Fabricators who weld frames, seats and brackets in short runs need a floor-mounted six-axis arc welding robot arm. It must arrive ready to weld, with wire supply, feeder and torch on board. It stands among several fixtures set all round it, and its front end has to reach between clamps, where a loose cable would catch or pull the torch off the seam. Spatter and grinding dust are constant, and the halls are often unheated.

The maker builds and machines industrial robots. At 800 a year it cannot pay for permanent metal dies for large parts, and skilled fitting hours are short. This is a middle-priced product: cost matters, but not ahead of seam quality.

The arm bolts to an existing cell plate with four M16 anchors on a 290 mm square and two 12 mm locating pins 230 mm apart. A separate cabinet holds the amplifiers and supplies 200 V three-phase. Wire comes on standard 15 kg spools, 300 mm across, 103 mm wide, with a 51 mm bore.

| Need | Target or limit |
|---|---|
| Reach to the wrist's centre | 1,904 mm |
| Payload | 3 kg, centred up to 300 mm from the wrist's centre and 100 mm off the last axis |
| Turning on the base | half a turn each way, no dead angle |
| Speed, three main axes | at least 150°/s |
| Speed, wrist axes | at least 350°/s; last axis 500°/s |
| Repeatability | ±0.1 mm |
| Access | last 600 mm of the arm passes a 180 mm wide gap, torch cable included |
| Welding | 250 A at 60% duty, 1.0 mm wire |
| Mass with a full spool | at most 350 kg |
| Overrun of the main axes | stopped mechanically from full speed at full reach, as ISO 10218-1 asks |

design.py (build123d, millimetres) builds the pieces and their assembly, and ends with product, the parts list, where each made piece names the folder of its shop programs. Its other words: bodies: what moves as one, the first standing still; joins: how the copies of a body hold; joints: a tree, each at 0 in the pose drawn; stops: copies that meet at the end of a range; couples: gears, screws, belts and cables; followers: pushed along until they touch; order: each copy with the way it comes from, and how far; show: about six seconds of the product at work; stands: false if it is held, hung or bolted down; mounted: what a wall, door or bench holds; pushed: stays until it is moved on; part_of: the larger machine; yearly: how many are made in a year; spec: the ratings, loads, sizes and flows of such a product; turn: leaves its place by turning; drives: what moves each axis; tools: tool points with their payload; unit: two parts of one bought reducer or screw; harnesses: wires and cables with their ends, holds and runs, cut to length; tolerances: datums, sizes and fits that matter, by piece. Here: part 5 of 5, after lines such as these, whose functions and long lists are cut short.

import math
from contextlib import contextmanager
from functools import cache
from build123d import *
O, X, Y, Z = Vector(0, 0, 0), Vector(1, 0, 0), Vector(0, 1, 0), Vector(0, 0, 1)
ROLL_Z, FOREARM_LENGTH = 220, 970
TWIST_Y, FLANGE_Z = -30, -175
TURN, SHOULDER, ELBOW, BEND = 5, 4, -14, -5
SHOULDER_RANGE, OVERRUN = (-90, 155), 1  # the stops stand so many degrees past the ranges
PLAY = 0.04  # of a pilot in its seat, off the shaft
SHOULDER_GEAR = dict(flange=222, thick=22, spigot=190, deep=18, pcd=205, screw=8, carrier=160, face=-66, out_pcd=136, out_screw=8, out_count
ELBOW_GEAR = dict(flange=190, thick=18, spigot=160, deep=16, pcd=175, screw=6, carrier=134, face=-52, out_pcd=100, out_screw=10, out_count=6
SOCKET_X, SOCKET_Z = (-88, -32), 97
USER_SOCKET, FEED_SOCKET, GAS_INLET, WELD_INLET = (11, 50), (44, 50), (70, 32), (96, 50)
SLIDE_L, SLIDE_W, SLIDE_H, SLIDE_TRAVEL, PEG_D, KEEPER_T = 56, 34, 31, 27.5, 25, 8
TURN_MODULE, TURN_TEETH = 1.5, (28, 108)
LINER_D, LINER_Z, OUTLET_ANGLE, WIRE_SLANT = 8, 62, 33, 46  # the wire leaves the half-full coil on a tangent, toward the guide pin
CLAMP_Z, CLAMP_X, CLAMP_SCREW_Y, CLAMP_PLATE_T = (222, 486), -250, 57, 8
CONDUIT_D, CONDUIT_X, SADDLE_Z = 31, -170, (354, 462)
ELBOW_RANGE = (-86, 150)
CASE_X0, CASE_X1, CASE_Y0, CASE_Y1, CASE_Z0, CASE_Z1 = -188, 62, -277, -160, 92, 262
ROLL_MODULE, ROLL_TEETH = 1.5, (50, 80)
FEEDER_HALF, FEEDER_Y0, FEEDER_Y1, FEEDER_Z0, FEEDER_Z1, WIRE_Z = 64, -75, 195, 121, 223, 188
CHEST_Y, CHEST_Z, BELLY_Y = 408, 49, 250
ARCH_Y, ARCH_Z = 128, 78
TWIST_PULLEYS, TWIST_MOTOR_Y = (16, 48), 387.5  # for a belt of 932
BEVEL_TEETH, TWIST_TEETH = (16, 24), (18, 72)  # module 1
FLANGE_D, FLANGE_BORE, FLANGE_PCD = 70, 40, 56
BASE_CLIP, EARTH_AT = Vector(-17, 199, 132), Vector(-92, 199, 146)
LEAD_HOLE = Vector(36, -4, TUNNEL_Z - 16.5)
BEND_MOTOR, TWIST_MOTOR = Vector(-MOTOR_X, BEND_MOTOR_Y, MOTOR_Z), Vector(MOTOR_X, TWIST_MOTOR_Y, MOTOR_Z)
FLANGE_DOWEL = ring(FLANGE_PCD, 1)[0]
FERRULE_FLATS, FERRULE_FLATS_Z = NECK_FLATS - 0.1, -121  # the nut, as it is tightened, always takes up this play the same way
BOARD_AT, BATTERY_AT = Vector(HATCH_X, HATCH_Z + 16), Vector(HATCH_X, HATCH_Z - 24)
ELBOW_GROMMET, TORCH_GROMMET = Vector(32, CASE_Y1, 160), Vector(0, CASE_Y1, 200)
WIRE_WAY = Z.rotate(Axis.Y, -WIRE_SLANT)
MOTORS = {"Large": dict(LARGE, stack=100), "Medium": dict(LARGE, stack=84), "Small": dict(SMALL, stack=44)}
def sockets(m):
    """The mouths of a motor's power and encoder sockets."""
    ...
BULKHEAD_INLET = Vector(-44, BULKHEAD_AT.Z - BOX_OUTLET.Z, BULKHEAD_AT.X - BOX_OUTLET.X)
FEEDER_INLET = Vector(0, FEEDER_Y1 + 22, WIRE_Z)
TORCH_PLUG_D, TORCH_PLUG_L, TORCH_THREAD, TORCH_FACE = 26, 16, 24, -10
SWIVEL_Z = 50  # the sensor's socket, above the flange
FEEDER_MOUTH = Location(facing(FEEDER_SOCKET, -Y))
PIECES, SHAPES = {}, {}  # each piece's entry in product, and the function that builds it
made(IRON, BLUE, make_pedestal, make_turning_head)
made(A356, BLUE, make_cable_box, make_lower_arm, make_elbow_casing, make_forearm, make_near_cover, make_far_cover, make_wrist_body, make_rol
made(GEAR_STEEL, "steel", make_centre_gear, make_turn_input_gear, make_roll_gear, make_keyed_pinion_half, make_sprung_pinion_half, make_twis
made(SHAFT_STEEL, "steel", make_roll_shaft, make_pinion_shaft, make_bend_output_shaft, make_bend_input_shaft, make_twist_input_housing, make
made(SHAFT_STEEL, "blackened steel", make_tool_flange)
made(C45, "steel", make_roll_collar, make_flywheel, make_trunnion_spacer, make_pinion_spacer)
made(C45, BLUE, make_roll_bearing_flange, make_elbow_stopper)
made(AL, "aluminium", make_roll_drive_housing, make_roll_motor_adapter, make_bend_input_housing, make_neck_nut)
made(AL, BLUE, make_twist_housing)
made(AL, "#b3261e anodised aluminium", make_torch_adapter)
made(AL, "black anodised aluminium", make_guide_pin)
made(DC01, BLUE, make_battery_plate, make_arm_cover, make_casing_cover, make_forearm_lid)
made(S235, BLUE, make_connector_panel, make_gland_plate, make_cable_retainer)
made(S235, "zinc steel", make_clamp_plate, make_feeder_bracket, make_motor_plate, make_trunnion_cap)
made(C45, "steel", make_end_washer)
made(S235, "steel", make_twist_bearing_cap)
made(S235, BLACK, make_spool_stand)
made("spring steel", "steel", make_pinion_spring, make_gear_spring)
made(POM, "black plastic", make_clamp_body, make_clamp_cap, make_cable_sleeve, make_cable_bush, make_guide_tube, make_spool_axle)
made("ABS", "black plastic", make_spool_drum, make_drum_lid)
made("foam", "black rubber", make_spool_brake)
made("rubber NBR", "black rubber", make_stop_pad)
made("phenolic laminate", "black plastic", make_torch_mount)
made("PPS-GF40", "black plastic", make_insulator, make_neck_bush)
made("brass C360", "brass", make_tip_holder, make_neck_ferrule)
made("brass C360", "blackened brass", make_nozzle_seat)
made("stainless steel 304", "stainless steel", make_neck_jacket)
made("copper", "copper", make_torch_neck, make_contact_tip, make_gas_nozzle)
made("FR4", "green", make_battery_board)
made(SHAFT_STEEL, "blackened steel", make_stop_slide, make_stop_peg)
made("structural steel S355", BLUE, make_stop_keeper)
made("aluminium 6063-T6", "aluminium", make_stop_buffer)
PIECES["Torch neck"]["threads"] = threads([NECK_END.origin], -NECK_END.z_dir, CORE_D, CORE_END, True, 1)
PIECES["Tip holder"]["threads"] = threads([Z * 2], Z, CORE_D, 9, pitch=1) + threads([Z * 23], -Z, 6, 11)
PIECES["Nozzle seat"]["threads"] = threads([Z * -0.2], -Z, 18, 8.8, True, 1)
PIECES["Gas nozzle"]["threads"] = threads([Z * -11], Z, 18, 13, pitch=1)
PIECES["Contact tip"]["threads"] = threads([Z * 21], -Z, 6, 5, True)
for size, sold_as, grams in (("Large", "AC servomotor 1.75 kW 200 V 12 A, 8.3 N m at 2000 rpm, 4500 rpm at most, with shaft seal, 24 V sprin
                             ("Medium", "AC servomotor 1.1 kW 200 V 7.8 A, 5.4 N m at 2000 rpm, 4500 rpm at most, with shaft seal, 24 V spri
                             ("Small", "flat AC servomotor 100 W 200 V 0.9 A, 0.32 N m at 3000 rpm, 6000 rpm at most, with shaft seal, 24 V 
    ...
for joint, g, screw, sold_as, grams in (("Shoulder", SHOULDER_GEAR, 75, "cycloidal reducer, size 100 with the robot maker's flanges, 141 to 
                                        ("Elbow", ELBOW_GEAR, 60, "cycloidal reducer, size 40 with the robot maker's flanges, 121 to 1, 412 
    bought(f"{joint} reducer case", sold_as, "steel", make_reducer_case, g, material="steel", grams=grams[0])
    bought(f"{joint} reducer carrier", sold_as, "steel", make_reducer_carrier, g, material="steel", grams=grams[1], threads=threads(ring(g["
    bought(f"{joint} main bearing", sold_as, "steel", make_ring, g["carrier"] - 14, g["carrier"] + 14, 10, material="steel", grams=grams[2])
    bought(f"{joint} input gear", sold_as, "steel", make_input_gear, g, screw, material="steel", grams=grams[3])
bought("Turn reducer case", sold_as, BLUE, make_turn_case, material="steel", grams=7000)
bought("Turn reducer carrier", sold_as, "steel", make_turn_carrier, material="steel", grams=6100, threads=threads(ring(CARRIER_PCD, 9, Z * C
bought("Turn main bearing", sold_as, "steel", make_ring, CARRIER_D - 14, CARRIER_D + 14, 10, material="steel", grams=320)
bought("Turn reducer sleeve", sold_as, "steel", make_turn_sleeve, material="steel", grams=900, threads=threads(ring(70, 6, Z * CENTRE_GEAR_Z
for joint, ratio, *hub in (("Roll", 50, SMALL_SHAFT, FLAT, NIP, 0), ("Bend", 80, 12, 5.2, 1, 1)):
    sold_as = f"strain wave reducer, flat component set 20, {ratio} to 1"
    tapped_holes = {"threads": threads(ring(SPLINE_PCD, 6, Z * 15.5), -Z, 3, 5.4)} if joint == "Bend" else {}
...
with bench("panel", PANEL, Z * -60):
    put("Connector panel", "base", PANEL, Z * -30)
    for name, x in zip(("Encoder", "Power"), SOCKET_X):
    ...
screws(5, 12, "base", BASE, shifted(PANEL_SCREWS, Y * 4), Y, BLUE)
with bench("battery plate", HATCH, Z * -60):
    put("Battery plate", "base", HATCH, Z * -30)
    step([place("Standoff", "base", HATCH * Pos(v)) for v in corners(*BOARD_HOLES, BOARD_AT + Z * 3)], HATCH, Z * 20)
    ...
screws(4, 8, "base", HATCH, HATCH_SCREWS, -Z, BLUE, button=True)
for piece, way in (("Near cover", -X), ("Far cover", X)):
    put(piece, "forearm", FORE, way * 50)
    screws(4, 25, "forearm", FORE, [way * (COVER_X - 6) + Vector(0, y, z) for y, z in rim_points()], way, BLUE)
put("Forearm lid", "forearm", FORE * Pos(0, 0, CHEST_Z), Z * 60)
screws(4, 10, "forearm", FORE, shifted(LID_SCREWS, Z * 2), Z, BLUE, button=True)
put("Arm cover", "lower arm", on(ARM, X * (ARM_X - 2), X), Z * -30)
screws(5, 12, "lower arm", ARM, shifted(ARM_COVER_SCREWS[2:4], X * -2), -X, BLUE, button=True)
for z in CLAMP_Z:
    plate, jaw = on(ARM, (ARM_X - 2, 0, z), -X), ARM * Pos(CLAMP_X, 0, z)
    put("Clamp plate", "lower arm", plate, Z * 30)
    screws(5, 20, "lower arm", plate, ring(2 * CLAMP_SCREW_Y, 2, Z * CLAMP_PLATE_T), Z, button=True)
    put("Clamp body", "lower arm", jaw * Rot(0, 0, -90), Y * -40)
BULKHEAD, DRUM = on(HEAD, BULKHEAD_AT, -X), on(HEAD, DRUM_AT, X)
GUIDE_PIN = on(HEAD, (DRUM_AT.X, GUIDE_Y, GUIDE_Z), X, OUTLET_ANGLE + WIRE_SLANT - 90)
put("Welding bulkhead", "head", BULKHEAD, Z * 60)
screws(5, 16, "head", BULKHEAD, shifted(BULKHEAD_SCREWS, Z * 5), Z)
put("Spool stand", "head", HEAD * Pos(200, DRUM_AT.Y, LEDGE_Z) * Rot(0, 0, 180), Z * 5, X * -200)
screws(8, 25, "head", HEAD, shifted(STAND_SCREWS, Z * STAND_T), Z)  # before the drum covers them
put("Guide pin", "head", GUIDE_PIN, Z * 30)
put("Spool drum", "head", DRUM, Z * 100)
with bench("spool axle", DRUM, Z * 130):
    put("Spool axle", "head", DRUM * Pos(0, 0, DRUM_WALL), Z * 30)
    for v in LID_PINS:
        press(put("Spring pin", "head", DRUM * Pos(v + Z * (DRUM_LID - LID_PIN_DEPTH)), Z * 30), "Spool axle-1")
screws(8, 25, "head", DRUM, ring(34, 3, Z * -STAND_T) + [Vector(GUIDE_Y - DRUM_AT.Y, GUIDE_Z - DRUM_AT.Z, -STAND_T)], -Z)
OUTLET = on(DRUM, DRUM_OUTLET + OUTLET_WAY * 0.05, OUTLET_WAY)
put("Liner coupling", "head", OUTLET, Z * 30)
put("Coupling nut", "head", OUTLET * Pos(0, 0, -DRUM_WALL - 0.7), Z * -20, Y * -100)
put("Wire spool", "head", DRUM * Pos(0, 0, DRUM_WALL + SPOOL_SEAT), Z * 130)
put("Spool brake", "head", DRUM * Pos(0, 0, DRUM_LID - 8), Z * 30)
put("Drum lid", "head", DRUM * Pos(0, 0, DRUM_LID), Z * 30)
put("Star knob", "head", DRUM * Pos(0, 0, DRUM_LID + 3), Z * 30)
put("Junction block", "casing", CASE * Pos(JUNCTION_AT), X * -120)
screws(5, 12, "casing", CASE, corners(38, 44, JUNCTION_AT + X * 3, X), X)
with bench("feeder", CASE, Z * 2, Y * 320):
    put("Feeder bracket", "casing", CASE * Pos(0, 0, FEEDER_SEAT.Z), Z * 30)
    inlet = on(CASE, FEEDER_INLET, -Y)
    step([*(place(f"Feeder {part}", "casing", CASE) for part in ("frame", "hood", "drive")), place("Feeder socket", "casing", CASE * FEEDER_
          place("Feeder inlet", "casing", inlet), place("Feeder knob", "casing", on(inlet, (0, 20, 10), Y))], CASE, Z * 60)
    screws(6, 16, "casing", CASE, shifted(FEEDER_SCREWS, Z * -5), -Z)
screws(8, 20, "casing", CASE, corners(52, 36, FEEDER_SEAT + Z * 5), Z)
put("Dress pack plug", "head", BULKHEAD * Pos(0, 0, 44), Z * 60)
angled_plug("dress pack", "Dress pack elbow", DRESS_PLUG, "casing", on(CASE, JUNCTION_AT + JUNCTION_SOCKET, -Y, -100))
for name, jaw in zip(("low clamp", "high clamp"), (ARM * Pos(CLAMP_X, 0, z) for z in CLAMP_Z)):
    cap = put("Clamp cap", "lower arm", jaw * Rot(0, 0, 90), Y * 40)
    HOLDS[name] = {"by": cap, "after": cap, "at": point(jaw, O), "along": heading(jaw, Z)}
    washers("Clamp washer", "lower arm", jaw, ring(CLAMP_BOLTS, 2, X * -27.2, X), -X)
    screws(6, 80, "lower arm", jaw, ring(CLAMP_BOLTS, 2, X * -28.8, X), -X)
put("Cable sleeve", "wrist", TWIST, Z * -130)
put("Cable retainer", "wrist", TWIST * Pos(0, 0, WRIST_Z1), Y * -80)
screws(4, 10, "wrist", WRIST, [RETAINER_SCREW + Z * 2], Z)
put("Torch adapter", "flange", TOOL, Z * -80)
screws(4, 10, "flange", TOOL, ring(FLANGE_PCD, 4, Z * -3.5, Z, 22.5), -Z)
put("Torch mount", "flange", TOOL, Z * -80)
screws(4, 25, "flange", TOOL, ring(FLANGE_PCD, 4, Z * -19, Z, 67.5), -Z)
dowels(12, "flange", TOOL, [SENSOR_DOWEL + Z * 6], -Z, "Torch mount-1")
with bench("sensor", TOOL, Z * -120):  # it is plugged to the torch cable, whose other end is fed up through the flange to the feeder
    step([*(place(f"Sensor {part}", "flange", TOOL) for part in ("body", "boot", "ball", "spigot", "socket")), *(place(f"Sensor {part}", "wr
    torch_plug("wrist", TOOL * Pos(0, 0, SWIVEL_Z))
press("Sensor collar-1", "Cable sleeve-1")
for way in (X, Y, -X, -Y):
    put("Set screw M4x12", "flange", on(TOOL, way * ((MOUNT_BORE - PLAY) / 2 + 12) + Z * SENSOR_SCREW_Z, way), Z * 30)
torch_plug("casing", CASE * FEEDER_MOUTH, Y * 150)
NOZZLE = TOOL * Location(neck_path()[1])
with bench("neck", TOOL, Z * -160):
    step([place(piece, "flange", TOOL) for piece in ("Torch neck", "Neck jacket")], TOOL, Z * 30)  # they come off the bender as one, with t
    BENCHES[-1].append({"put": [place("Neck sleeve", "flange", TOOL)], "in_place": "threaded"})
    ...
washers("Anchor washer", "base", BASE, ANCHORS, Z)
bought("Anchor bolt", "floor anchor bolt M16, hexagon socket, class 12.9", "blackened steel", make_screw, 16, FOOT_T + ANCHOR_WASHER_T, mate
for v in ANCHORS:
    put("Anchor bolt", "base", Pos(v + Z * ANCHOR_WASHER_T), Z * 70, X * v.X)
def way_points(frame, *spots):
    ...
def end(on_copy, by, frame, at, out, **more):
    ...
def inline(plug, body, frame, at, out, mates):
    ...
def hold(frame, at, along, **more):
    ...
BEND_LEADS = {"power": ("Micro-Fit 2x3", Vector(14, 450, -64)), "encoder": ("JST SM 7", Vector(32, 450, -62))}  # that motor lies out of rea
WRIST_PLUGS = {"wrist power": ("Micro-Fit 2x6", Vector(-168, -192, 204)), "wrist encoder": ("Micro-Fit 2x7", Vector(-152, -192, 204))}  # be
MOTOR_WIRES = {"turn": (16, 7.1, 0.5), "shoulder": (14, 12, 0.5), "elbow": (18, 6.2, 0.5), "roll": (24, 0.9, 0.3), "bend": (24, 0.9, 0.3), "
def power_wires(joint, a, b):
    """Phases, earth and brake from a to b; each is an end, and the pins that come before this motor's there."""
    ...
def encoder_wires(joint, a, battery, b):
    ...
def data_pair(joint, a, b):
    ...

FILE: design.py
def bend_lead(kind, unit, mouth):
    (plug, at), where, ends = BEND_LEADS[kind], FITTED_MOTORS["bend"][1], (("plug", 0), ("motor", 0))
    cores = {"wires": power_wires("bend", *ends)} if kind == "power" else {"wires": encoder_wires("bend", ends[0], ("plug", 2), ends[1]), "cables": [data_pair("bend", ("plug", 4), ends[1])]}
    return {"name": f"Bend {kind} lead", "after": "@bend motor",
            "ends": {"motor": end(unit, "lead", where, mouth, -Y, row=heading(where, Z), pitch=1.5), "plug": inline(plug, "forearm", FORE, at, -Z, f"Wrist.bend {kind}")},
            "runs": [{"via": ["plug", 165, *way_points(FORE, (at.X, 425, -106), (at.X - 5, 367, -106), (at.X - 7, 351, -82)), "motor"], "cover": "sleeve"}], **cores}


def motor_ends(*joints):
    ends = {}
    for joint in joints:
        m, where, _, brake, encoder, _ = FITTED_MOTORS[joint]
        for kind, unit, mouth, round_plug, small_plug in zip(("power", "encoder"), (brake, encoder), sockets(m), ("M23 6", "M17 7"), ("Micro-Fit 2x3", "JST PA 7")):
            name = f"{joint} {kind}"
            if name in ANGLED_PLUGS:
                plug, outlet = ANGLED_PLUGS[name]
                ends[name] = end(unit, round_plug, outlet, O, X, drawn=plug, after=plug, fitted_in_place=True)
            elif joint == "bend":
                plug, at = BEND_LEADS[kind]
                ends[name] = inline(plug, "forearm", FORE, at, Z, f"Bend {kind} lead.plug")
            else:
                ends[name] = end(unit, small_plug, where, mouth, -Y, row=heading(where, X), keyed="axis label")
    return ends


ARM_WIRES = [[net, f"user.{pin}", f"feeder.{pin}", f"AWG26 flex PTFE {colour}", 0.02] for pin, net, colour in ((1, "SHOCK+", "brown"), (2, "SHOCK-", "white"))]
ARM_WIRES.append(["FRAME_PE", "power.41", "earth.1", "2.5 mm2 flex green-yellow", 0])  # 41 is the leading earth contact
ARM_PAIRS, WRIST_WIRES, WRIST_PAIRS = [], [], []
for k, joint in enumerate(MOTOR_WIRES):
    power, encoder = (f"{joint} power", 0), (f"{joint} encoder", 0)
    if joint in ("bend", "twist"):
        before = 7 * (k - 4)
        WRIST_WIRES += power_wires(joint, ("wrist power", 6 * (k - 4)), power) + encoder_wires(joint, ("wrist encoder", before), ("wrist encoder", before + 2), encoder)
        WRIST_PAIRS.append(data_pair(joint, ("wrist encoder", before + 4), encoder))
        power, encoder = ("wrist power", 6 * (k - 4)), ("wrist encoder", before)
    ARM_WIRES += power_wires(joint, ("power", 6 * k), power) + encoder_wires(joint, ("signal", 6 * k), ("backup", 2 * k), encoder)
    ARM_PAIRS.append(data_pair(joint, ("signal", 6 * k + 2), encoder))

SLANT_WAY, CONDUIT = Z.rotate(Axis.Y, SLANT), f"sleeve {CONDUIT_D - 1}"
WELDING_CABLE = "50 mm2 flex silicone black", 194
FEEDER_WIRES = (("FEED+", "AWG20 flex PTFE red", 2.2), ("FEED-", "AWG20 flex PTFE blue", 2.2), ("GAS+", "AWG24 flex PTFE brown", 0.3), ("GAS-", "AWG24 flex PTFE white", 0.3))
# One bundle of loose, greased cores stands in the turn axis, where half a turn falls on 290 mm: 620 degrees a metre. Its data pairs bear 690.
# The welding current shares six thin cores there, which bear 740; they are crimped into one ferrule at each end.
WELD_CORES = 6
ARM_WIRES += [["WELD", f"current.{pin}", f"bulkhead.{pin}", "10 mm2 flex PTFE black", round(WELDING_CABLE[1] / WELD_CORES, 1)] for pin in range(1, WELD_CORES + 1)]
ARM_WIRES += [[net, f"control.{pin}", f"bulkhead.{WELD_CORES + pin}", *rest] for pin, (net, *rest) in enumerate(FEEDER_WIRES, 1)]
HARNESSES = [
    {"name": "Arm", "after": "Head grommet-1",
     "ends": {"signal": end("Encoder connector housing-1", "heavy-duty 40", PANEL, (SOCKET_X[0], SOCKET_Z, 14), Z, drawn="Encoder connector insert-1", amps=10),
              "power": end("Power connector housing-1", "heavy-duty 41", PANEL, (SOCKET_X[1], SOCKET_Z, 14), Z, drawn="Power connector insert-1", amps=16, keyed="pins, where the other has sockets"),
              "user": end("User connector housing-1", "M17 8", PANEL, (*USER_SOCKET, 10), Z, drawn="User connector insert-1", keyed="coding 1"),
              "earth": end("Pedestal-1", "ring M5", BASE, EARTH_AT, -Z, row=heading(BASE, Y)),
              "backup": {"board": "Battery board-1", "ref": "J3"},
              "current": end("Welding inlet pin-1", "screw", PANEL, (*WELD_INLET, 24), Z, amps=400, mm2=70, pitch=1),
              "gas": end("Gas coupling-1", "fitting", PANEL, (*GAS_INLET, 16), Z),
              "control": end("User connector housing-2", "M17 8", PANEL, (*FEED_SOCKET, 10), Z, drawn="User connector insert-2", keyed="coding 2"),
              "bulkhead": end("Welding bulkhead-1", "screw", BULKHEAD, BULKHEAD_INLET + X * 3, -X, amps=350, mm2=70, pitch=1),
              "feeder": end("Feeder frame-1", "M8 3", CASE, (40, FEEDER_Y0, 150), -Y, fitted_in_place=True),
              **{name: inline(plug, "casing", CASE, at, -Z, f"Wrist.{name}") for name, (plug, at) in WRIST_PLUGS.items()},
              **motor_ends("turn", "shoulder", "elbow", "roll")},
     "holds": {**{name: HOLDS[name] for name in ("base", "head", "low saddle", "high saddle", "casing", "leads")},
               "low gland": hold(LOW_GLAND, Z * (GLAND_REACH - 8), Z, by="Straight gland-1", after="@cable box"),
               "high gland": hold(HIGH_GLAND, SLANT_WAY * (SLANT_REACH - 8), SLANT_WAY, by="Slanted gland-1", after="@gland plate"),
               "supply fork": hold(BASE, (-20, 238, 46), -X), "head fork": hold(HEAD, LEAD_HOLE + X * 20, X),
               "roll fork": hold(CASE, (-72, CASE_Y1 + 8, 128), Y), "elbow fork": hold(CASE, ELBOW_GROMMET + Y * 10, Y)},
     "runs": [["signal", 165, *way_points(BASE, (-92, 255, 80), (-70, 212, 105)), "base"],
              ["power", 175, *way_points(BASE, (-45, 262, 70), (-68, 225, 85), (-50, 210, 112)), "base"],
              ["power", 160, *way_points(BASE, (-55, 265, 95), (-95, 240, 75)), "earth"],
              ["user", 230, *way_points(BASE, (0, 265, 42), (-55, 235, 55), (-55, 210, 108)), "base"],
              {"via": ["backup", 240, *way_points(BASE, (45, 255, 140), (-55, 245, 145), (-55, 212, 118)), "base"], "cover": "ties"},
              ["current", 150, *way_points(BASE, (80, 248, 48), (30, 238, 46)), "supply fork"],
              ["gas", 135, *way_points(BASE, (55, 255, 36), (20, 242, 42)), "supply fork"],
              ["control", 115, *way_points(BASE, (35, 262, 50), (10, 243, 48)), "supply fork"],
              {"via": ["supply fork", 150, *way_points(BASE, (-55, 232, 52), (-66, 220, 85), (-48, 212, 110)), "base"], "cover": "sleeve"},
              {"via": ["base", 590, *way_points(BASE, (25, 214, 102), (32, 190, 62), (0, 75, 34), (0, 20, 32), (0, 0, 65), (0, 0, 120)), *way_points(HEAD, (0, 0, 260)), "head"], "cover": "sleeve"},
              {"via": ["head", 245, *way_points(HEAD, (-25, 5, 368), (-80, 4, 352), (-120, 35, 330)), "bulkhead"], "cover": "sleeve"},
              {"via": ["head", 72, *way_points(HEAD, (8, -2, 357)), "head fork"], "cover": "braid"},
              {"via": ["head fork", 100, *way_points(HEAD, (86, -10, 384)), "turn power"], "cover": "braid"},
              {"via": ["head fork", 160, *way_points(HEAD, (102, 2, 400), (70, -2, 438)), "turn encoder"], "cover": "braid"},
              {"via": ["head fork", 190, *way_points(HEAD, (125, -10, 370), (145, -65, 390)), "shoulder power"], "cover": "braid"},
              {"via": ["head fork", 235, *way_points(HEAD, (150, -10, 366), (178, -70, 396)), "shoulder encoder"], "cover": "braid"},
              {"via": ["head", 305, *way_points(HEAD, (-25, -14, 366), (-100, -20, 340), (-150, -38, 312), (-183, -72, 330)), "low gland"], "cover": "ties"},
              {"via": ["low gland", 490, *way_points(ARM, (-184, -6, -26), (-178, -8, 57), (CONDUIT_X, 0, 170)), "low saddle"], "cover": CONDUIT},
              {"via": ["low saddle", SADDLE_Z[1] - SADDLE_Z[0], "high saddle"], "cover": CONDUIT},
              {"via": ["high saddle", 490, *way_points(ARM, (-176, 18, 571), (-190, 45, 649), (-180, 55, 730), (-166, 10, 800)), "high gland"], "cover": CONDUIT},
              *(["high gland", 110, *way_points(CASE, (at.X / 2 - 80, -184, 162)), name] for name, (_, at) in WRIST_PLUGS.items()),
              ["high gland", 190, *way_points(CASE, (-160, -195, 158), (-162, -220, 205)), "casing"],
              ["casing", 165, *way_points(CASE, (-85, -217, 236), (-40, -212, 205)), "leads"],
              ["leads", 105, *way_points(CASE, (-38, -203, 134), (-60, -182, 126)), "roll fork"],
              {"via": ["roll fork", 55, *way_points(CASE, (-78, -130, 124)), "roll power"], "cover": "braid"},
              {"via": ["roll fork", 80, *way_points(CASE, (-76, -114, 122)), "roll encoder"], "cover": "braid"},
              ["leads", 125, *way_points(CASE, (-4, -206, 135), (26, -192, 148)), "elbow fork"],
              {"via": ["elbow fork", 210, *way_points(CASE, (75, -128, 162), (150, -95, 122)), "elbow power"], "cover": "braid"},
              {"via": ["elbow fork", 255, *way_points(CASE, (75, -124, 172), (180, -90, 118)), "elbow encoder"], "cover": "braid"},
              {"via": ["elbow fork", 48, "feeder"], "cover": "sleeve"}],
     "wires": ARM_WIRES, "cables": [*ARM_PAIRS, {"kind": "PU hose 6x4", "d": 6, "from": "gas", "to": "bulkhead"}]},
    {"name": "Wrist", "after": "Head grommet-1",
     "ends": {**{name: inline(plug, "casing", CASE, at, Z, f"Arm.{name}") for name, (plug, at) in WRIST_PLUGS.items()}, **motor_ends("bend", "twist")},
     "holds": {name: HOLDS[name] for name in ("wrist", "forearm")},
     "runs": [*([name, -40 - at.X, *way_points(CASE, (at.X + 18, -194, 240), (-95, -197, 238)), "wrist"] for name, (_, at) in WRIST_PLUGS.items()),
              {"via": ["wrist", 335, *way_points(CASE, (-30, -203, 236), (-19, -240, 231), (-21, -340, 212)), "forearm"], "cover": "sleeve"},
              ["forearm", 85, "twist power"],
              ["forearm", 90, "twist encoder"],
              ["forearm", 85, *way_points(FORE, (0, 462, -26)), "bend power"],
              ["forearm", 100, *way_points(FORE, (10, 462, -22)), "bend encoder"]],
     "wires": WRIST_WIRES, "cables": WRIST_PAIRS},
    *map(bend_lead, BEND_LEADS, FITTED_MOTORS["bend"][3:5], sockets(MOTORS["Small"])),
    {"name": "Battery lead", "after": "Battery pack-1",
     "ends": {"pack": end("Battery pack-1", "lead", HATCH, BATTERY_AT + Vector(-12, 0, 24), Z), "board": {"board": "Battery board-1", "ref": "J1"}},
     "runs": [["pack", 39, "board"]],
     "wires": [["BAT1", "pack.1", "board.1", "AWG26 red", 0.001], ["GND", "pack.2", "board.2", "AWG26 black", 0.001]]},
    {"name": "Dress pack", "after": "Dress pack elbow-1",  # the clamps grip it, so that shoulder and elbow each have a bow of their own
     "ends": {"bulkhead": end("Welding bulkhead-1", "heavy-duty 7", BULKHEAD, Z * 47, Z, drawn="Dress pack plug-1", amps=350, mm2=70),
              "junction": end("Junction block-1", "heavy-duty 7", ANGLED_PLUGS["dress pack"][1], O, X, drawn="Dress pack elbow-1", amps=350, mm2=70)},
     "holds": {name: HOLDS[name] for name in ("low clamp", "high clamp")},
     "runs": [{"via": ["bulkhead", 740, *way_points(HEAD, (-232, 165, 322), (-232, 160, 400), (-232, 70, 485), (-250, -60, 545), (-252, -150, 640)), "low clamp"], "cover": CONDUIT},
              {"via": ["low clamp", CLAMP_Z[1] - CLAMP_Z[0], "high clamp"], "cover": CONDUIT},
              {"via": ["high clamp", 550, *way_points(ARM, (-250, 10, 580), (-238, 45, 665), (-226, 45, 750), (-214, -20, 805)), "junction"], "cover": CONDUIT}],
     "wires": [[net, f"bulkhead.{pin}", f"junction.{pin}", *rest] for pin, (net, *rest) in enumerate((("WELD", *WELDING_CABLE), *FEEDER_WIRES), 1)],
     "cables": [{"kind": "PU hose 6x4", "d": 6, "from": "bulkhead", "to": "junction"}]},
    {"name": "Torch cable",  # it comes made up; its liner is a wear part, and pulls out at the feeder's end
     "ends": {"feeder": end("Feeder frame-1", "heavy-duty 3", CASE * FEEDER_MOUTH, Z * TORCH_PLUG_L, Z, drawn="Torch cable plug-2", amps=350, mm2=70),
              "torch": end("Sensor collar-1", "heavy-duty 3", TOOL, Z * (SWIVEL_Z + TORCH_PLUG_L), Z, drawn="Torch cable plug-1", amps=350, mm2=70)},
     "runs": [{"via": ["feeder", 1014, *way_points(CASE, TORCH_GROMMET, (0, -280, ROLL_Z)), *way_points(FORE, (0, CHEST_Y, 0), (0, ARCH_Y, 22), (-2, 10, 0)), "torch"], "cover": "sleeve 23"}],
     "wires": [["WELD", "feeder.1", "torch.1", *WELDING_CABLE], ["SHOCK+", "feeder.2", "torch.2", "AWG26 flex brown", 0.02], ["SHOCK-", "feeder.3", "torch.3", "AWG26 flex white", 0.02]],
     "cables": [{"kind": "PU hose 6x4", "d": 6, "from": "feeder", "to": "torch"}, {"kind": "wound steel liner hose 4x1.5", "d": 4, "from": "feeder", "to": "torch"}]},
    {"name": "Wire liner",  # one free bow behind the arm, into the feeder's rear in line with the rolls
     "ends": {"drum": end("Liner coupling-1", "fitting", OUTLET, WIRE_WAY * 32 - Z * 3.5, WIRE_WAY), "feeder": end("Feeder inlet-1", "fitting", CASE, FEEDER_INLET, Y)},
     "runs": [["drum", 1790, *way_points(GUIDE_PIN, (0, 0, LINER_Z - 3)), *way_points(HEAD, (175, 380, 880), (230, 640, 950), (270, 770, 1200), (220, 620, 1470), (90, 300, 1570)), "feeder"]],
     "cables": [{"kind": "black wire conduit hose 8x4 round a wound steel liner", "d": LINER_D, "from": "drum", "to": "feeder"}]},
]


# ---------------------------------------------------------------- the product

def hinge(name, fixed, moves, frame, axis, travel=None, pose=0):
    return {"name": name, "type": "hinge", "on": fixed, "moves": moves, "at": point(frame, O), "axis": heading(frame, axis), **({"range": [v - pose for v in travel]} if travel else {})}


def drive(joint, rated, peak, speed, **more):
    stator, rotor = FITTED_MOTORS[joint][2::3]
    return {"joint": joint, "by": [stator, rotor], "rated": rated, "peak": peak, "speed": speed, "brake": True, **more}


def pilot_and_dowel(face_z, pilot_d, pilot_z, dowel_z):
    """At the tool flange, the dowel's hole is placed from the face and the pilot, on which the mill's zero is probed."""
    pilot = [0, pilot_d / 2, pilot_z]
    return {"general": "ISO 2768-mK", "datums": [[0, FLANGE_PCD / 2, face_z], pilot],
            "features": [{"at": pilot, "position": 0.025}, {"at": [FLANGE_DOWEL.X, FLANGE_DOWEL.Y, dowel_z], "size": "H7", "position": 0.02}]}

def copies(piece):
    shape = SHAPES[piece]()
    return [where * shape for where in PLACES[piece]]


if __name__ == "__main__":
    assembly = Compound(children=[
        *copies("Pedestal"),  # Pedestal
        *copies("Cable bush"),  # Cable bush
        *copies("Shaft seal 45 x 62 x 8"),  # Shaft seal 45 x 62 x 8
        *copies("Stop slide"),  # Stop slide
        *copies("Stop peg"),  # Stop peg
        *copies("Stop buffer"),  # Stop buffer
        *copies("Stop keeper"),  # Stop keeper
        *copies("Painted button screw M8x25"),  # Painted button screw M8x25
        *copies("Turning head"),  # Turning head
        *copies("Cable tube"),  # Cable tube
        *copies("Turn reducer case"),  # Turn reducer case
        *copies("Turn reducer carrier"),  # Turn reducer carrier
        *copies("Turn reducer sleeve"),  # Turn reducer sleeve
        *copies("Turn main bearing"),  # Turn main bearing
        *copies("Centre gear"),  # Centre gear
        *copies("Cap screw M5x25"),  # Cap screw M5x25
        *copies("Painted cap screw M10x80"),  # Painted cap screw M10x80
        *copies("Painted cap screw M16x25"),  # Painted cap screw M16x25
        *copies("Cap screw M10x35"),  # Cap screw M10x35
        *copies("Large motor stator"),  # Large motor stator
        *copies("Large motor brake"),  # Large motor brake
        *copies("Large motor encoder"),  # Large motor encoder
        *copies("Large motor rotor"),  # Large motor rotor
        *copies("Turn input gear"),  # Turn input gear
        *copies("End washer"),  # End washer
        *copies("Cap screw M6x45"),  # Cap screw M6x45
        *copies("Cap screw M8x30"),  # Cap screw M8x30
        *copies("Shoulder reducer case"),  # Shoulder reducer case
        *copies("Shoulder reducer carrier"),  # Shoulder reducer carrier
        *copies("Shoulder main bearing"),  # Shoulder main bearing
        *copies("Cap screw M8x40"),  # Cap screw M8x40
        *copies("Shoulder input gear"),  # Shoulder input gear
        *copies("Cap screw M6x75"),  # Cap screw M6x75
        *copies("Grease plug"),  # Grease plug
        *copies("Eye bolt"),  # Eye bolt
        *copies("Stop pad"),  # Stop pad
        *copies("Lower arm"),  # Lower arm
        *copies("Shoulder washer"),  # Shoulder washer
        *copies("Painted cap screw M8x50"),  # Painted cap screw M8x50
        *copies("Elbow casing"),  # Elbow casing
        *copies("Elbow reducer case"),  # Elbow reducer case
        *copies("Elbow reducer carrier"),  # Elbow reducer carrier
        *copies("Elbow main bearing"),  # Elbow main bearing
        *copies("Cap screw M6x35"),  # Cap screw M6x35
        *copies("Elbow stopper"),  # Elbow stopper
        *copies("Cap screw M4x16"),  # Cap screw M4x16
        *copies("Elbow washer"),  # Elbow washer
        *copies("Painted cap screw M10x45"),  # Painted cap screw M10x45
        *copies("Medium motor stator"),  # Medium motor stator
        *copies("Medium motor brake"),  # Medium motor brake
        *copies("Medium motor encoder"),  # Medium motor encoder
        *copies("Medium motor rotor"),  # Medium motor rotor
        *copies("Elbow input gear"),  # Elbow input gear
        *copies("Cap screw M6x60"),  # Cap screw M6x60
        *copies("Shaft seal 70 x 82 x 6"),  # Shaft seal 70 x 82 x 6
        *copies("Roll shaft"),  # Roll shaft
        *copies("Dowel pin 4x12"),  # Dowel pin 4x12
        *copies("Crossed roller bearing 11016 inner ring"),  # Crossed roller bearing 11016 inner ring
        *copies("Crossed roller bearing 11016 outer ring"),  # Crossed roller bearing 11016 outer ring
        *copies("Roll collar"),  # Roll collar
        *copies("Cap screw M4x12"),  # Cap screw M4x12
        *copies("Roll gear"),  # Roll gear
        *copies("Cap screw M4x20"),  # Cap screw M4x20
        *copies("Roll bearing flange"),  # Roll bearing flange
        *copies("Shaft seal 130 x 142 x 7"),  # Shaft seal 130 x 142 x 7
        *copies("Roll drive housing"),  # Roll drive housing
        *copies("Pinion shaft"),  # Pinion shaft
        *copies("Ball bearing 6906 inner ring"),  # Ball bearing 6906 inner ring
        *copies("Ball bearing 6906 outer ring"),  # Ball bearing 6906 outer ring
        *copies("Ball bearing 6905 inner ring"),  # Ball bearing 6905 inner ring
        *copies("Ball bearing 6905 outer ring"),  # Ball bearing 6905 outer ring
        *copies("Pinion key"),  # Pinion key
        *copies("Keyed pinion half"),  # Keyed pinion half
        *copies("Spring pin"),  # Spring pin
        *copies("Pinion spring"),  # Pinion spring
        *copies("Sprung pinion half"),  # Sprung pinion half
        *copies("Button screw M6x16"),  # Button screw M6x16
        *copies("Roll flexspline"),  # Roll flexspline
        *copies("Cap screw M4x10"),  # Cap screw M4x10
        *copies("Roll circular spline"),  # Roll circular spline
        *copies("Cap screw M3x12"),  # Cap screw M3x12
        *copies("Cap screw M5x20"),  # Cap screw M5x20
        *copies("Roll motor adapter"),  # Roll motor adapter
        *copies("Shaft seal 12 x 22 x 7"),  # Shaft seal 12 x 22 x 7
        *copies("Small motor stator"),  # Small motor stator
        *copies("Small motor brake"),  # Small motor brake
        *copies("Small motor encoder"),  # Small motor encoder
        *copies("Small motor rotor"),  # Small motor rotor
        *copies("Motor spacer"),  # Motor spacer
        *copies("Roll wave generator"),  # Roll wave generator
        *copies("Shaft washer"),  # Shaft washer
        *copies("Button screw M4x8"),  # Button screw M4x8
        *copies("Forearm"),  # Forearm
        *copies("Collar washer"),  # Collar washer
        *copies("Cap screw M6x30"),  # Cap screw M6x30
        *copies("Access plug"),  # Access plug
        *copies("Wrist body"),  # Wrist body
        *copies("Wrist grease plug"),  # Wrist grease plug
        *copies("Wrist vent plug"),  # Wrist vent plug
        *copies("Shaft seal 45 x 55 x 6"),  # Shaft seal 45 x 55 x 6
        *copies("Bend output shaft"),  # Bend output shaft
        *copies("Ball bearing 6812 inner ring"),  # Ball bearing 6812 inner ring
        *copies("Ball bearing 6812 outer ring"),  # Ball bearing 6812 outer ring
        *copies("Ball bearing 688 inner ring"),  # Ball bearing 688 inner ring
        *copies("Ball bearing 688 outer ring"),  # Ball bearing 688 outer ring
        *copies("Bend flexspline"),  # Bend flexspline
        *copies("Dowel pin 4x16"),  # Dowel pin 4x16
        *copies("Bend input housing"),  # Bend input housing
        *copies("Ball bearing 6902 inner ring"),  # Ball bearing 6902 inner ring
        *copies("Ball bearing 6902 outer ring"),  # Ball bearing 6902 outer ring
        *copies("Bend input shaft"),  # Bend input shaft
        *copies("Bend wave generator"),  # Bend wave generator
        *copies("Bend circular spline"),  # Bend circular spline
        *copies("Cap screw M3x10"),  # Cap screw M3x10
        *copies("Bevel wheel"),  # Bevel wheel
        *copies("Twist pinion"),  # Twist pinion
        *copies("Pinion spacer"),  # Pinion spacer
        *copies("Bevel spacer"),  # Bevel spacer
        *copies("Dog point screw"),  # Dog point screw
        *copies("Set screw M3"),  # Set screw M3
        *copies("Twist bearing cap"),  # Twist bearing cap
        *copies("Twist housing"),  # Twist housing
        *copies("Angular contact bearing 71812 inner ring"),  # Angular contact bearing 71812 inner ring
        *copies("Angular contact bearing 71812 outer ring"),  # Angular contact bearing 71812 outer ring
        *copies("Tool flange"),  # Tool flange
        *copies("Twist gear"),  # Twist gear
        *copies("Gear spring"),  # Gear spring
        *copies("Sprung gear half"),  # Sprung gear half
        *copies("Shoulder screw"),  # Shoulder screw
        *copies("Twist input housing"),  # Twist input housing
        *copies("Ball bearing 6811 inner ring"),  # Ball bearing 6811 inner ring
        *copies("Ball bearing 6811 outer ring"),  # Ball bearing 6811 outer ring
        *copies("Trunnion spacer"),  # Trunnion spacer
        *copies("Bearing spacer"),  # Bearing spacer
        *copies("Bevel pinion"),  # Bevel pinion
        *copies("Cap screw M4x25"),  # Cap screw M4x25
        *copies("Trunnion cap"),  # Trunnion cap
        *copies("Pulley shim"),  # Pulley shim
        *copies("Motor plate"),  # Motor plate
        *copies("Pulley 22 teeth"),  # Pulley 22 teeth
        *copies("Bend belt"),  # Bend belt
        *copies("Flywheel"),  # Flywheel
        *copies("Set screw M4"),  # Set screw M4
        *copies("Pulley 16 teeth"),  # Pulley 16 teeth
        *copies("Pulley 48 teeth"),  # Pulley 48 teeth
        *copies("Twist belt"),  # Twist belt
        *copies("Head grommet"),  # Head grommet
        *copies("Cable clip 22"),  # Cable clip 22
        *copies("Cap screw M5x10"),  # Cap screw M5x10
        *copies("Cable clip 31"),  # Cable clip 31
        *copies("Cable clip 8"),  # Cable clip 8
        *copies("Tube clip"),  # Tube clip
        *copies("Chest grommet"),  # Chest grommet
        *copies("Guide tube"),  # Guide tube
        *copies("Cable box"),  # Cable box
        *copies("Box grommet"),  # Box grommet
        *copies("Straight gland"),  # Straight gland
        *copies("Cap screw M5x16"),  # Cap screw M5x16
        *copies("Painted cap screw M5x20"),  # Painted cap screw M5x20
        *copies("Casing cover"),  # Casing cover
        *copies("Cover grommet"),  # Cover grommet
        *copies("Torch cable grommet"),  # Torch cable grommet
        *copies("Painted button screw M4x10"),  # Painted button screw M4x10
        *copies("Gland plate"),  # Gland plate
        *copies("Slanted gland"),  # Slanted gland
        *copies("Gland nut"),  # Gland nut
        *copies("Painted cap screw M4x12"),  # Painted cap screw M4x12
        *copies("Roll motor hood"),  # Roll motor hood
        *copies("Painted cap screw M4x16"),  # Painted cap screw M4x16
        *copies("Power plug"),  # Power plug
        *copies("Encoder plug"),  # Encoder plug
        *copies("Cap screw M5x8"),  # Cap screw M5x8
        *copies("Connector panel"),  # Connector panel
        *copies("Encoder connector housing"),  # Encoder connector housing
        *copies("Encoder connector insert"),  # Encoder connector insert
        *copies("Power connector housing"),  # Power connector housing
        *copies("Power connector insert"),  # Power connector insert
        *copies("User connector housing"),  # User connector housing
        *copies("User connector insert"),  # User connector insert
        *copies("Cap screw M3x6"),  # Cap screw M3x6
        *copies("Gas coupling"),  # Gas coupling
        *copies("Welding inlet body"),  # Welding inlet body
        *copies("Welding inlet pin"),  # Welding inlet pin
        *copies("Painted cap screw M5x12"),  # Painted cap screw M5x12
        *copies("Battery plate"),  # Battery plate
        *copies("Standoff"),  # Standoff
        *copies("Battery board"),  # Battery board
        *copies("Battery pack"),  # Battery pack
        *copies("Cap screw M3x5"),  # Cap screw M3x5
        *copies("Painted button screw M4x8"),  # Painted button screw M4x8
        *copies("Near cover"),  # Near cover
        *copies("Painted cap screw M4x25"),  # Painted cap screw M4x25
        *copies("Far cover"),  # Far cover
        *copies("Forearm lid"),  # Forearm lid
        *copies("Arm cover"),  # Arm cover
        *copies("Painted button screw M5x12"),  # Painted button screw M5x12
        *copies("Clamp plate"),  # Clamp plate
        *copies("Button screw M5x20"),  # Button screw M5x20
        *copies("Clamp body"),  # Clamp body
        *copies("Welding bulkhead"),  # Welding bulkhead
        *copies("Spool stand"),  # Spool stand
        *copies("Cap screw M8x25"),  # Cap screw M8x25
        *copies("Guide pin"),  # Guide pin
        *copies("Spool drum"),  # Spool drum
        *copies("Spool axle"),  # Spool axle
        *copies("Liner coupling"),  # Liner coupling
        *copies("Coupling nut"),  # Coupling nut
        *copies("Wire spool"),  # Wire spool
        *copies("Spool brake"),  # Spool brake
        *copies("Drum lid"),  # Drum lid
        *copies("Star knob"),  # Star knob
        *copies("Junction block"),  # Junction block
        *copies("Cap screw M5x12"),  # Cap screw M5x12
        *copies("Feeder bracket"),  # Feeder bracket
        *copies("Feeder frame"),  # Feeder frame
        *copies("Feeder hood"),  # Feeder hood
        *copies("Feeder drive"),  # Feeder drive
        *copies("Feeder socket"),  # Feeder socket
        *copies("Feeder inlet"),  # Feeder inlet
        *copies("Feeder knob"),  # Feeder knob
        *copies("Cap screw M6x16"),  # Cap screw M6x16
        *copies("Cap screw M8x20"),  # Cap screw M8x20
        *copies("Dress pack plug"),  # Dress pack plug
        *copies("Dress pack elbow"),  # Dress pack elbow
        *copies("Clamp cap"),  # Clamp cap
        *copies("Clamp washer"),  # Clamp washer
        *copies("Cap screw M6x80"),  # Cap screw M6x80
        *copies("Cable sleeve"),  # Cable sleeve
        *copies("Cable retainer"),  # Cable retainer
        *copies("Dowel pin 4x20"),  # Dowel pin 4x20
        *copies("Torch adapter"),  # Torch adapter
        *copies("Torch mount"),  # Torch mount
        *copies("Sensor body"),  # Sensor body
        *copies("Sensor boot"),  # Sensor boot
        *copies("Sensor ball"),  # Sensor ball
        *copies("Sensor spigot"),  # Sensor spigot
        *copies("Sensor socket"),  # Sensor socket
        *copies("Sensor swivel"),  # Sensor swivel
        *copies("Sensor collar"),  # Sensor collar
        *copies("Torch cable plug"),  # Torch cable plug
        *copies("Torch plug power pin"),  # Torch plug power pin
        *copies("Torch plug signal pin"),  # Torch plug signal pin
        *copies("Set screw M4x12"),  # Set screw M4x12
        *copies("Torch neck"),  # Torch neck
        *copies("Neck jacket"),  # Neck jacket
        *copies("Neck sleeve"),  # Neck sleeve
        *copies("Neck nut"),  # Neck nut
        *copies("Neck bush"),  # Neck bush
        *copies("Neck ferrule"),  # Neck ferrule
        *copies("Neck O-ring"),  # Neck O-ring
        *copies("Neck liner"),  # Neck liner
        *copies("Nozzle seat"),  # Nozzle seat
        *copies("Insulator"),  # Insulator
        *copies("Tip holder"),  # Tip holder
        *copies("Contact tip"),  # Contact tip
        *copies("Gas nozzle"),  # Gas nozzle
        *copies("Anchor washer"),  # Anchor washer
        *copies("Anchor bolt"),  # Anchor bolt
    ])

product = {
    "name": "Six-axis arc welding robot",
    "yearly": 800,
    "pieces": PIECES,
    "bodies": BODIES,
    "joins": JOINS,

    "joints": [
        hinge("turn", "base", "head", Pos(0, 0, 160), Z, (-180, 180), TURN),
        hinge("shoulder", "head", "lower arm", ARM, X, SHOULDER_RANGE, SHOULDER),
        hinge("elbow", "lower arm", "casing", CASE, -X, ELBOW_RANGE, ELBOW),
        hinge("roll", "casing", "forearm", NOSE, Z, (-150, 150)),
        hinge("bend", "forearm", "wrist", WRIST, -X, (-45, 180), BEND),
        hinge("twist", "wrist", "flange", TOOL, Z, (-200, 200)),
        hinge("centre gear", "head", "centre gear", Pos(0, 0, 160), Z),
        hinge("turn rotor", "head", "turn rotor", TURN_SEAT, Z),
        hinge("shoulder rotor", "head", "shoulder rotor", SHOULDER_FRAME, Z),
        hinge("elbow rotor", "casing", "elbow rotor", ELBOW_FRAME, Z),
        hinge("roll pinion", "casing", "roll pinion", DRIVE, -Z),
        hinge("roll rotor", "casing", "roll rotor", ROLL_MOTOR, -Z),
        hinge("bend input", "forearm", "bend input", NEAR * Pos(0, 0, 55), Z),
        hinge("bend rotor", "forearm", "bend rotor", FORE * Pos(BEND_MOTOR), -X),
        hinge("twist pinion", "wrist", "twist pinion", TWIST_SHAFT * Pos(0, 0, -70), Z),
        hinge("twist input", "wrist", "twist input", FAR_WRIST * Pos(0, 0, 58), Z),
        hinge("twist rotor", "forearm", "twist rotor", FORE * Pos(TWIST_MOTOR), X),
        {"name": "turn stop", "type": "slide", "on": "base", "moves": "stop slide", "at": point(SLIDE, Z * SLIDE_H / 2), "axis": [1, 0, 0], "range": [-SLIDE_TRAVEL, SLIDE_TRAVEL]},
    ],
    "stops": [{"joint": "turn stop", "at": side * SLIDE_TRAVEL, "between": [copy, "Pedestal-1"]} for side, copy in BUFFERS.items()],
    "followers": [{"joint": "turn stop", "between": ["Stop peg-1", DOG], "pushed": True}],
    "couples": [
        {"follows": "centre gear", "drive": "turn", "ratio": -32.54, "between": ["Turn reducer sleeve-1", "Turn reducer carrier-1"], "unit": True},
        {"follows": "turn rotor", "drive": "centre gear", "ratio": -TURN_TEETH[1] / TURN_TEETH[0], "between": ["Turn input gear-1", "Centre gear-1"]},
        {"follows": "shoulder rotor", "drive": "shoulder", "ratio": SHOULDER_GEAR["ratio"], "between": ["Shoulder input gear-1", "Shoulder reducer carrier-1"], "unit": True},
        {"follows": "elbow rotor", "drive": "elbow", "ratio": ELBOW_GEAR["ratio"], "between": ["Elbow input gear-1", "Elbow reducer carrier-1"], "unit": True},
        {"follows": "roll pinion", "drive": "roll", "ratio": -ROLL_TEETH[1] / ROLL_TEETH[0], "between": ["Keyed pinion half-1", "Roll gear-1"]},
        {"follows": "roll rotor", "drive": "roll pinion", "ratio": -50, "between": ["Roll wave generator-1", "Roll flexspline-1"], "unit": True},
        {"follows": "bend input", "drive": "bend", "ratio": -80, "between": ["Bend wave generator-1", "Bend flexspline-1"], "unit": True},
        {"follows": "bend rotor", "drive": "bend input", "between": ["Pulley 22 teeth-1", "Pulley 22 teeth-2"], "belt": "Bend belt-1"},
        {"follows": "twist pinion", "drive": "twist", "ratio": -TWIST_TEETH[1] / TWIST_TEETH[0], "between": ["Twist pinion-1", "Twist gear-1"]},
        {"follows": "twist input", "drive": "twist pinion", "ratio": BEVEL_TEETH[1] / BEVEL_TEETH[0], "between": ["Bevel pinion-1", "Bevel wheel-1"]},
        {"follows": "twist rotor", "drive": "twist input", "between": [f"Pulley {count} teeth-1" for count in TWIST_PULLEYS], "belt": "Twist belt-1"},
    ],
    # In all 125.5, 141, 121, 80, 80 and 18 to 1. At full speed the motors run at 4120, 4110, 3730, 5470, 5470 and 1830 rpm; the rated torques hold up to their rated speeds
    "drives": [drive("turn", 490, 1225, 197), drive("shoulder", 930, 1960, 175), drive("elbow", 412, 1029, 185),
               drive("roll", 17, 52, 410), drive("bend", 16, 49, 410), drive("twist", 3.4, 10, 610, **{"with": "bend"})],
    "tools": [{"on": "Tool flange-1", "at": point(TOOL, O), "payload_kg": 3}],
    "harnesses": HARNESSES,
    "order": BENCHES[0],
    "tolerances": {
        "together": [["Wrist body", "Bend output shaft"]],  # the same pass reams the bought flexspline
        "Tool flange": pilot_and_dowel(FLANGE_Z, FLANGE_BORE, FLANGE_Z + 2, FLANGE_Z + 3),
        "Torch adapter": pilot_and_dowel(0, FLANGE_BORE - PLAY, 1.5, -4),
        "Neck ferrule": {"general": "ISO 2768-mK", "features": [{"at": [side * FERRULE_FLATS / 2, 0, FERRULE_FLATS_Z - 1], "place": 0.02} for side in (-1, 1)]},
    },
    "show": [
        {"move": {"turn": -40, "shoulder": 25, "elbow": 15, "roll": 35, "bend": 30, "twist": -100}, "seconds": 1.4},
        {"move": {"turn": -28, "shoulder": 38, "elbow": 16, "roll": 20, "bend": 35, "twist": -60}, "seconds": 0.7},
        {"move": {"turn": 18, "roll": -20, "twist": 105}, "seconds": 2.4, "steady": True},
        {"move": {"turn": 30, "shoulder": -10, "elbow": 20, "roll": -60, "bend": 90, "twist": 0}, "seconds": 1.2},
        {"move": {"turn": 0, "shoulder": 0, "elbow": 0, "roll": 0, "bend": 0}, "seconds": 1.1},
    ],
    "stands": False,
    "mounted": ["Pedestal-1"],
    "part_of": "welding cell",
    "spec": {"grams": 308000, "volts": 200, "watts": 2000,  # 280 kg, and an estimated 28 kg for the welding set with a full spool
             "flows": [{"of": "argon", "bar": 0.5, "in": point(TOOL, Z * 28), "out": point(NOZZLE, Z * 43.5), "bore": 1}]},
}
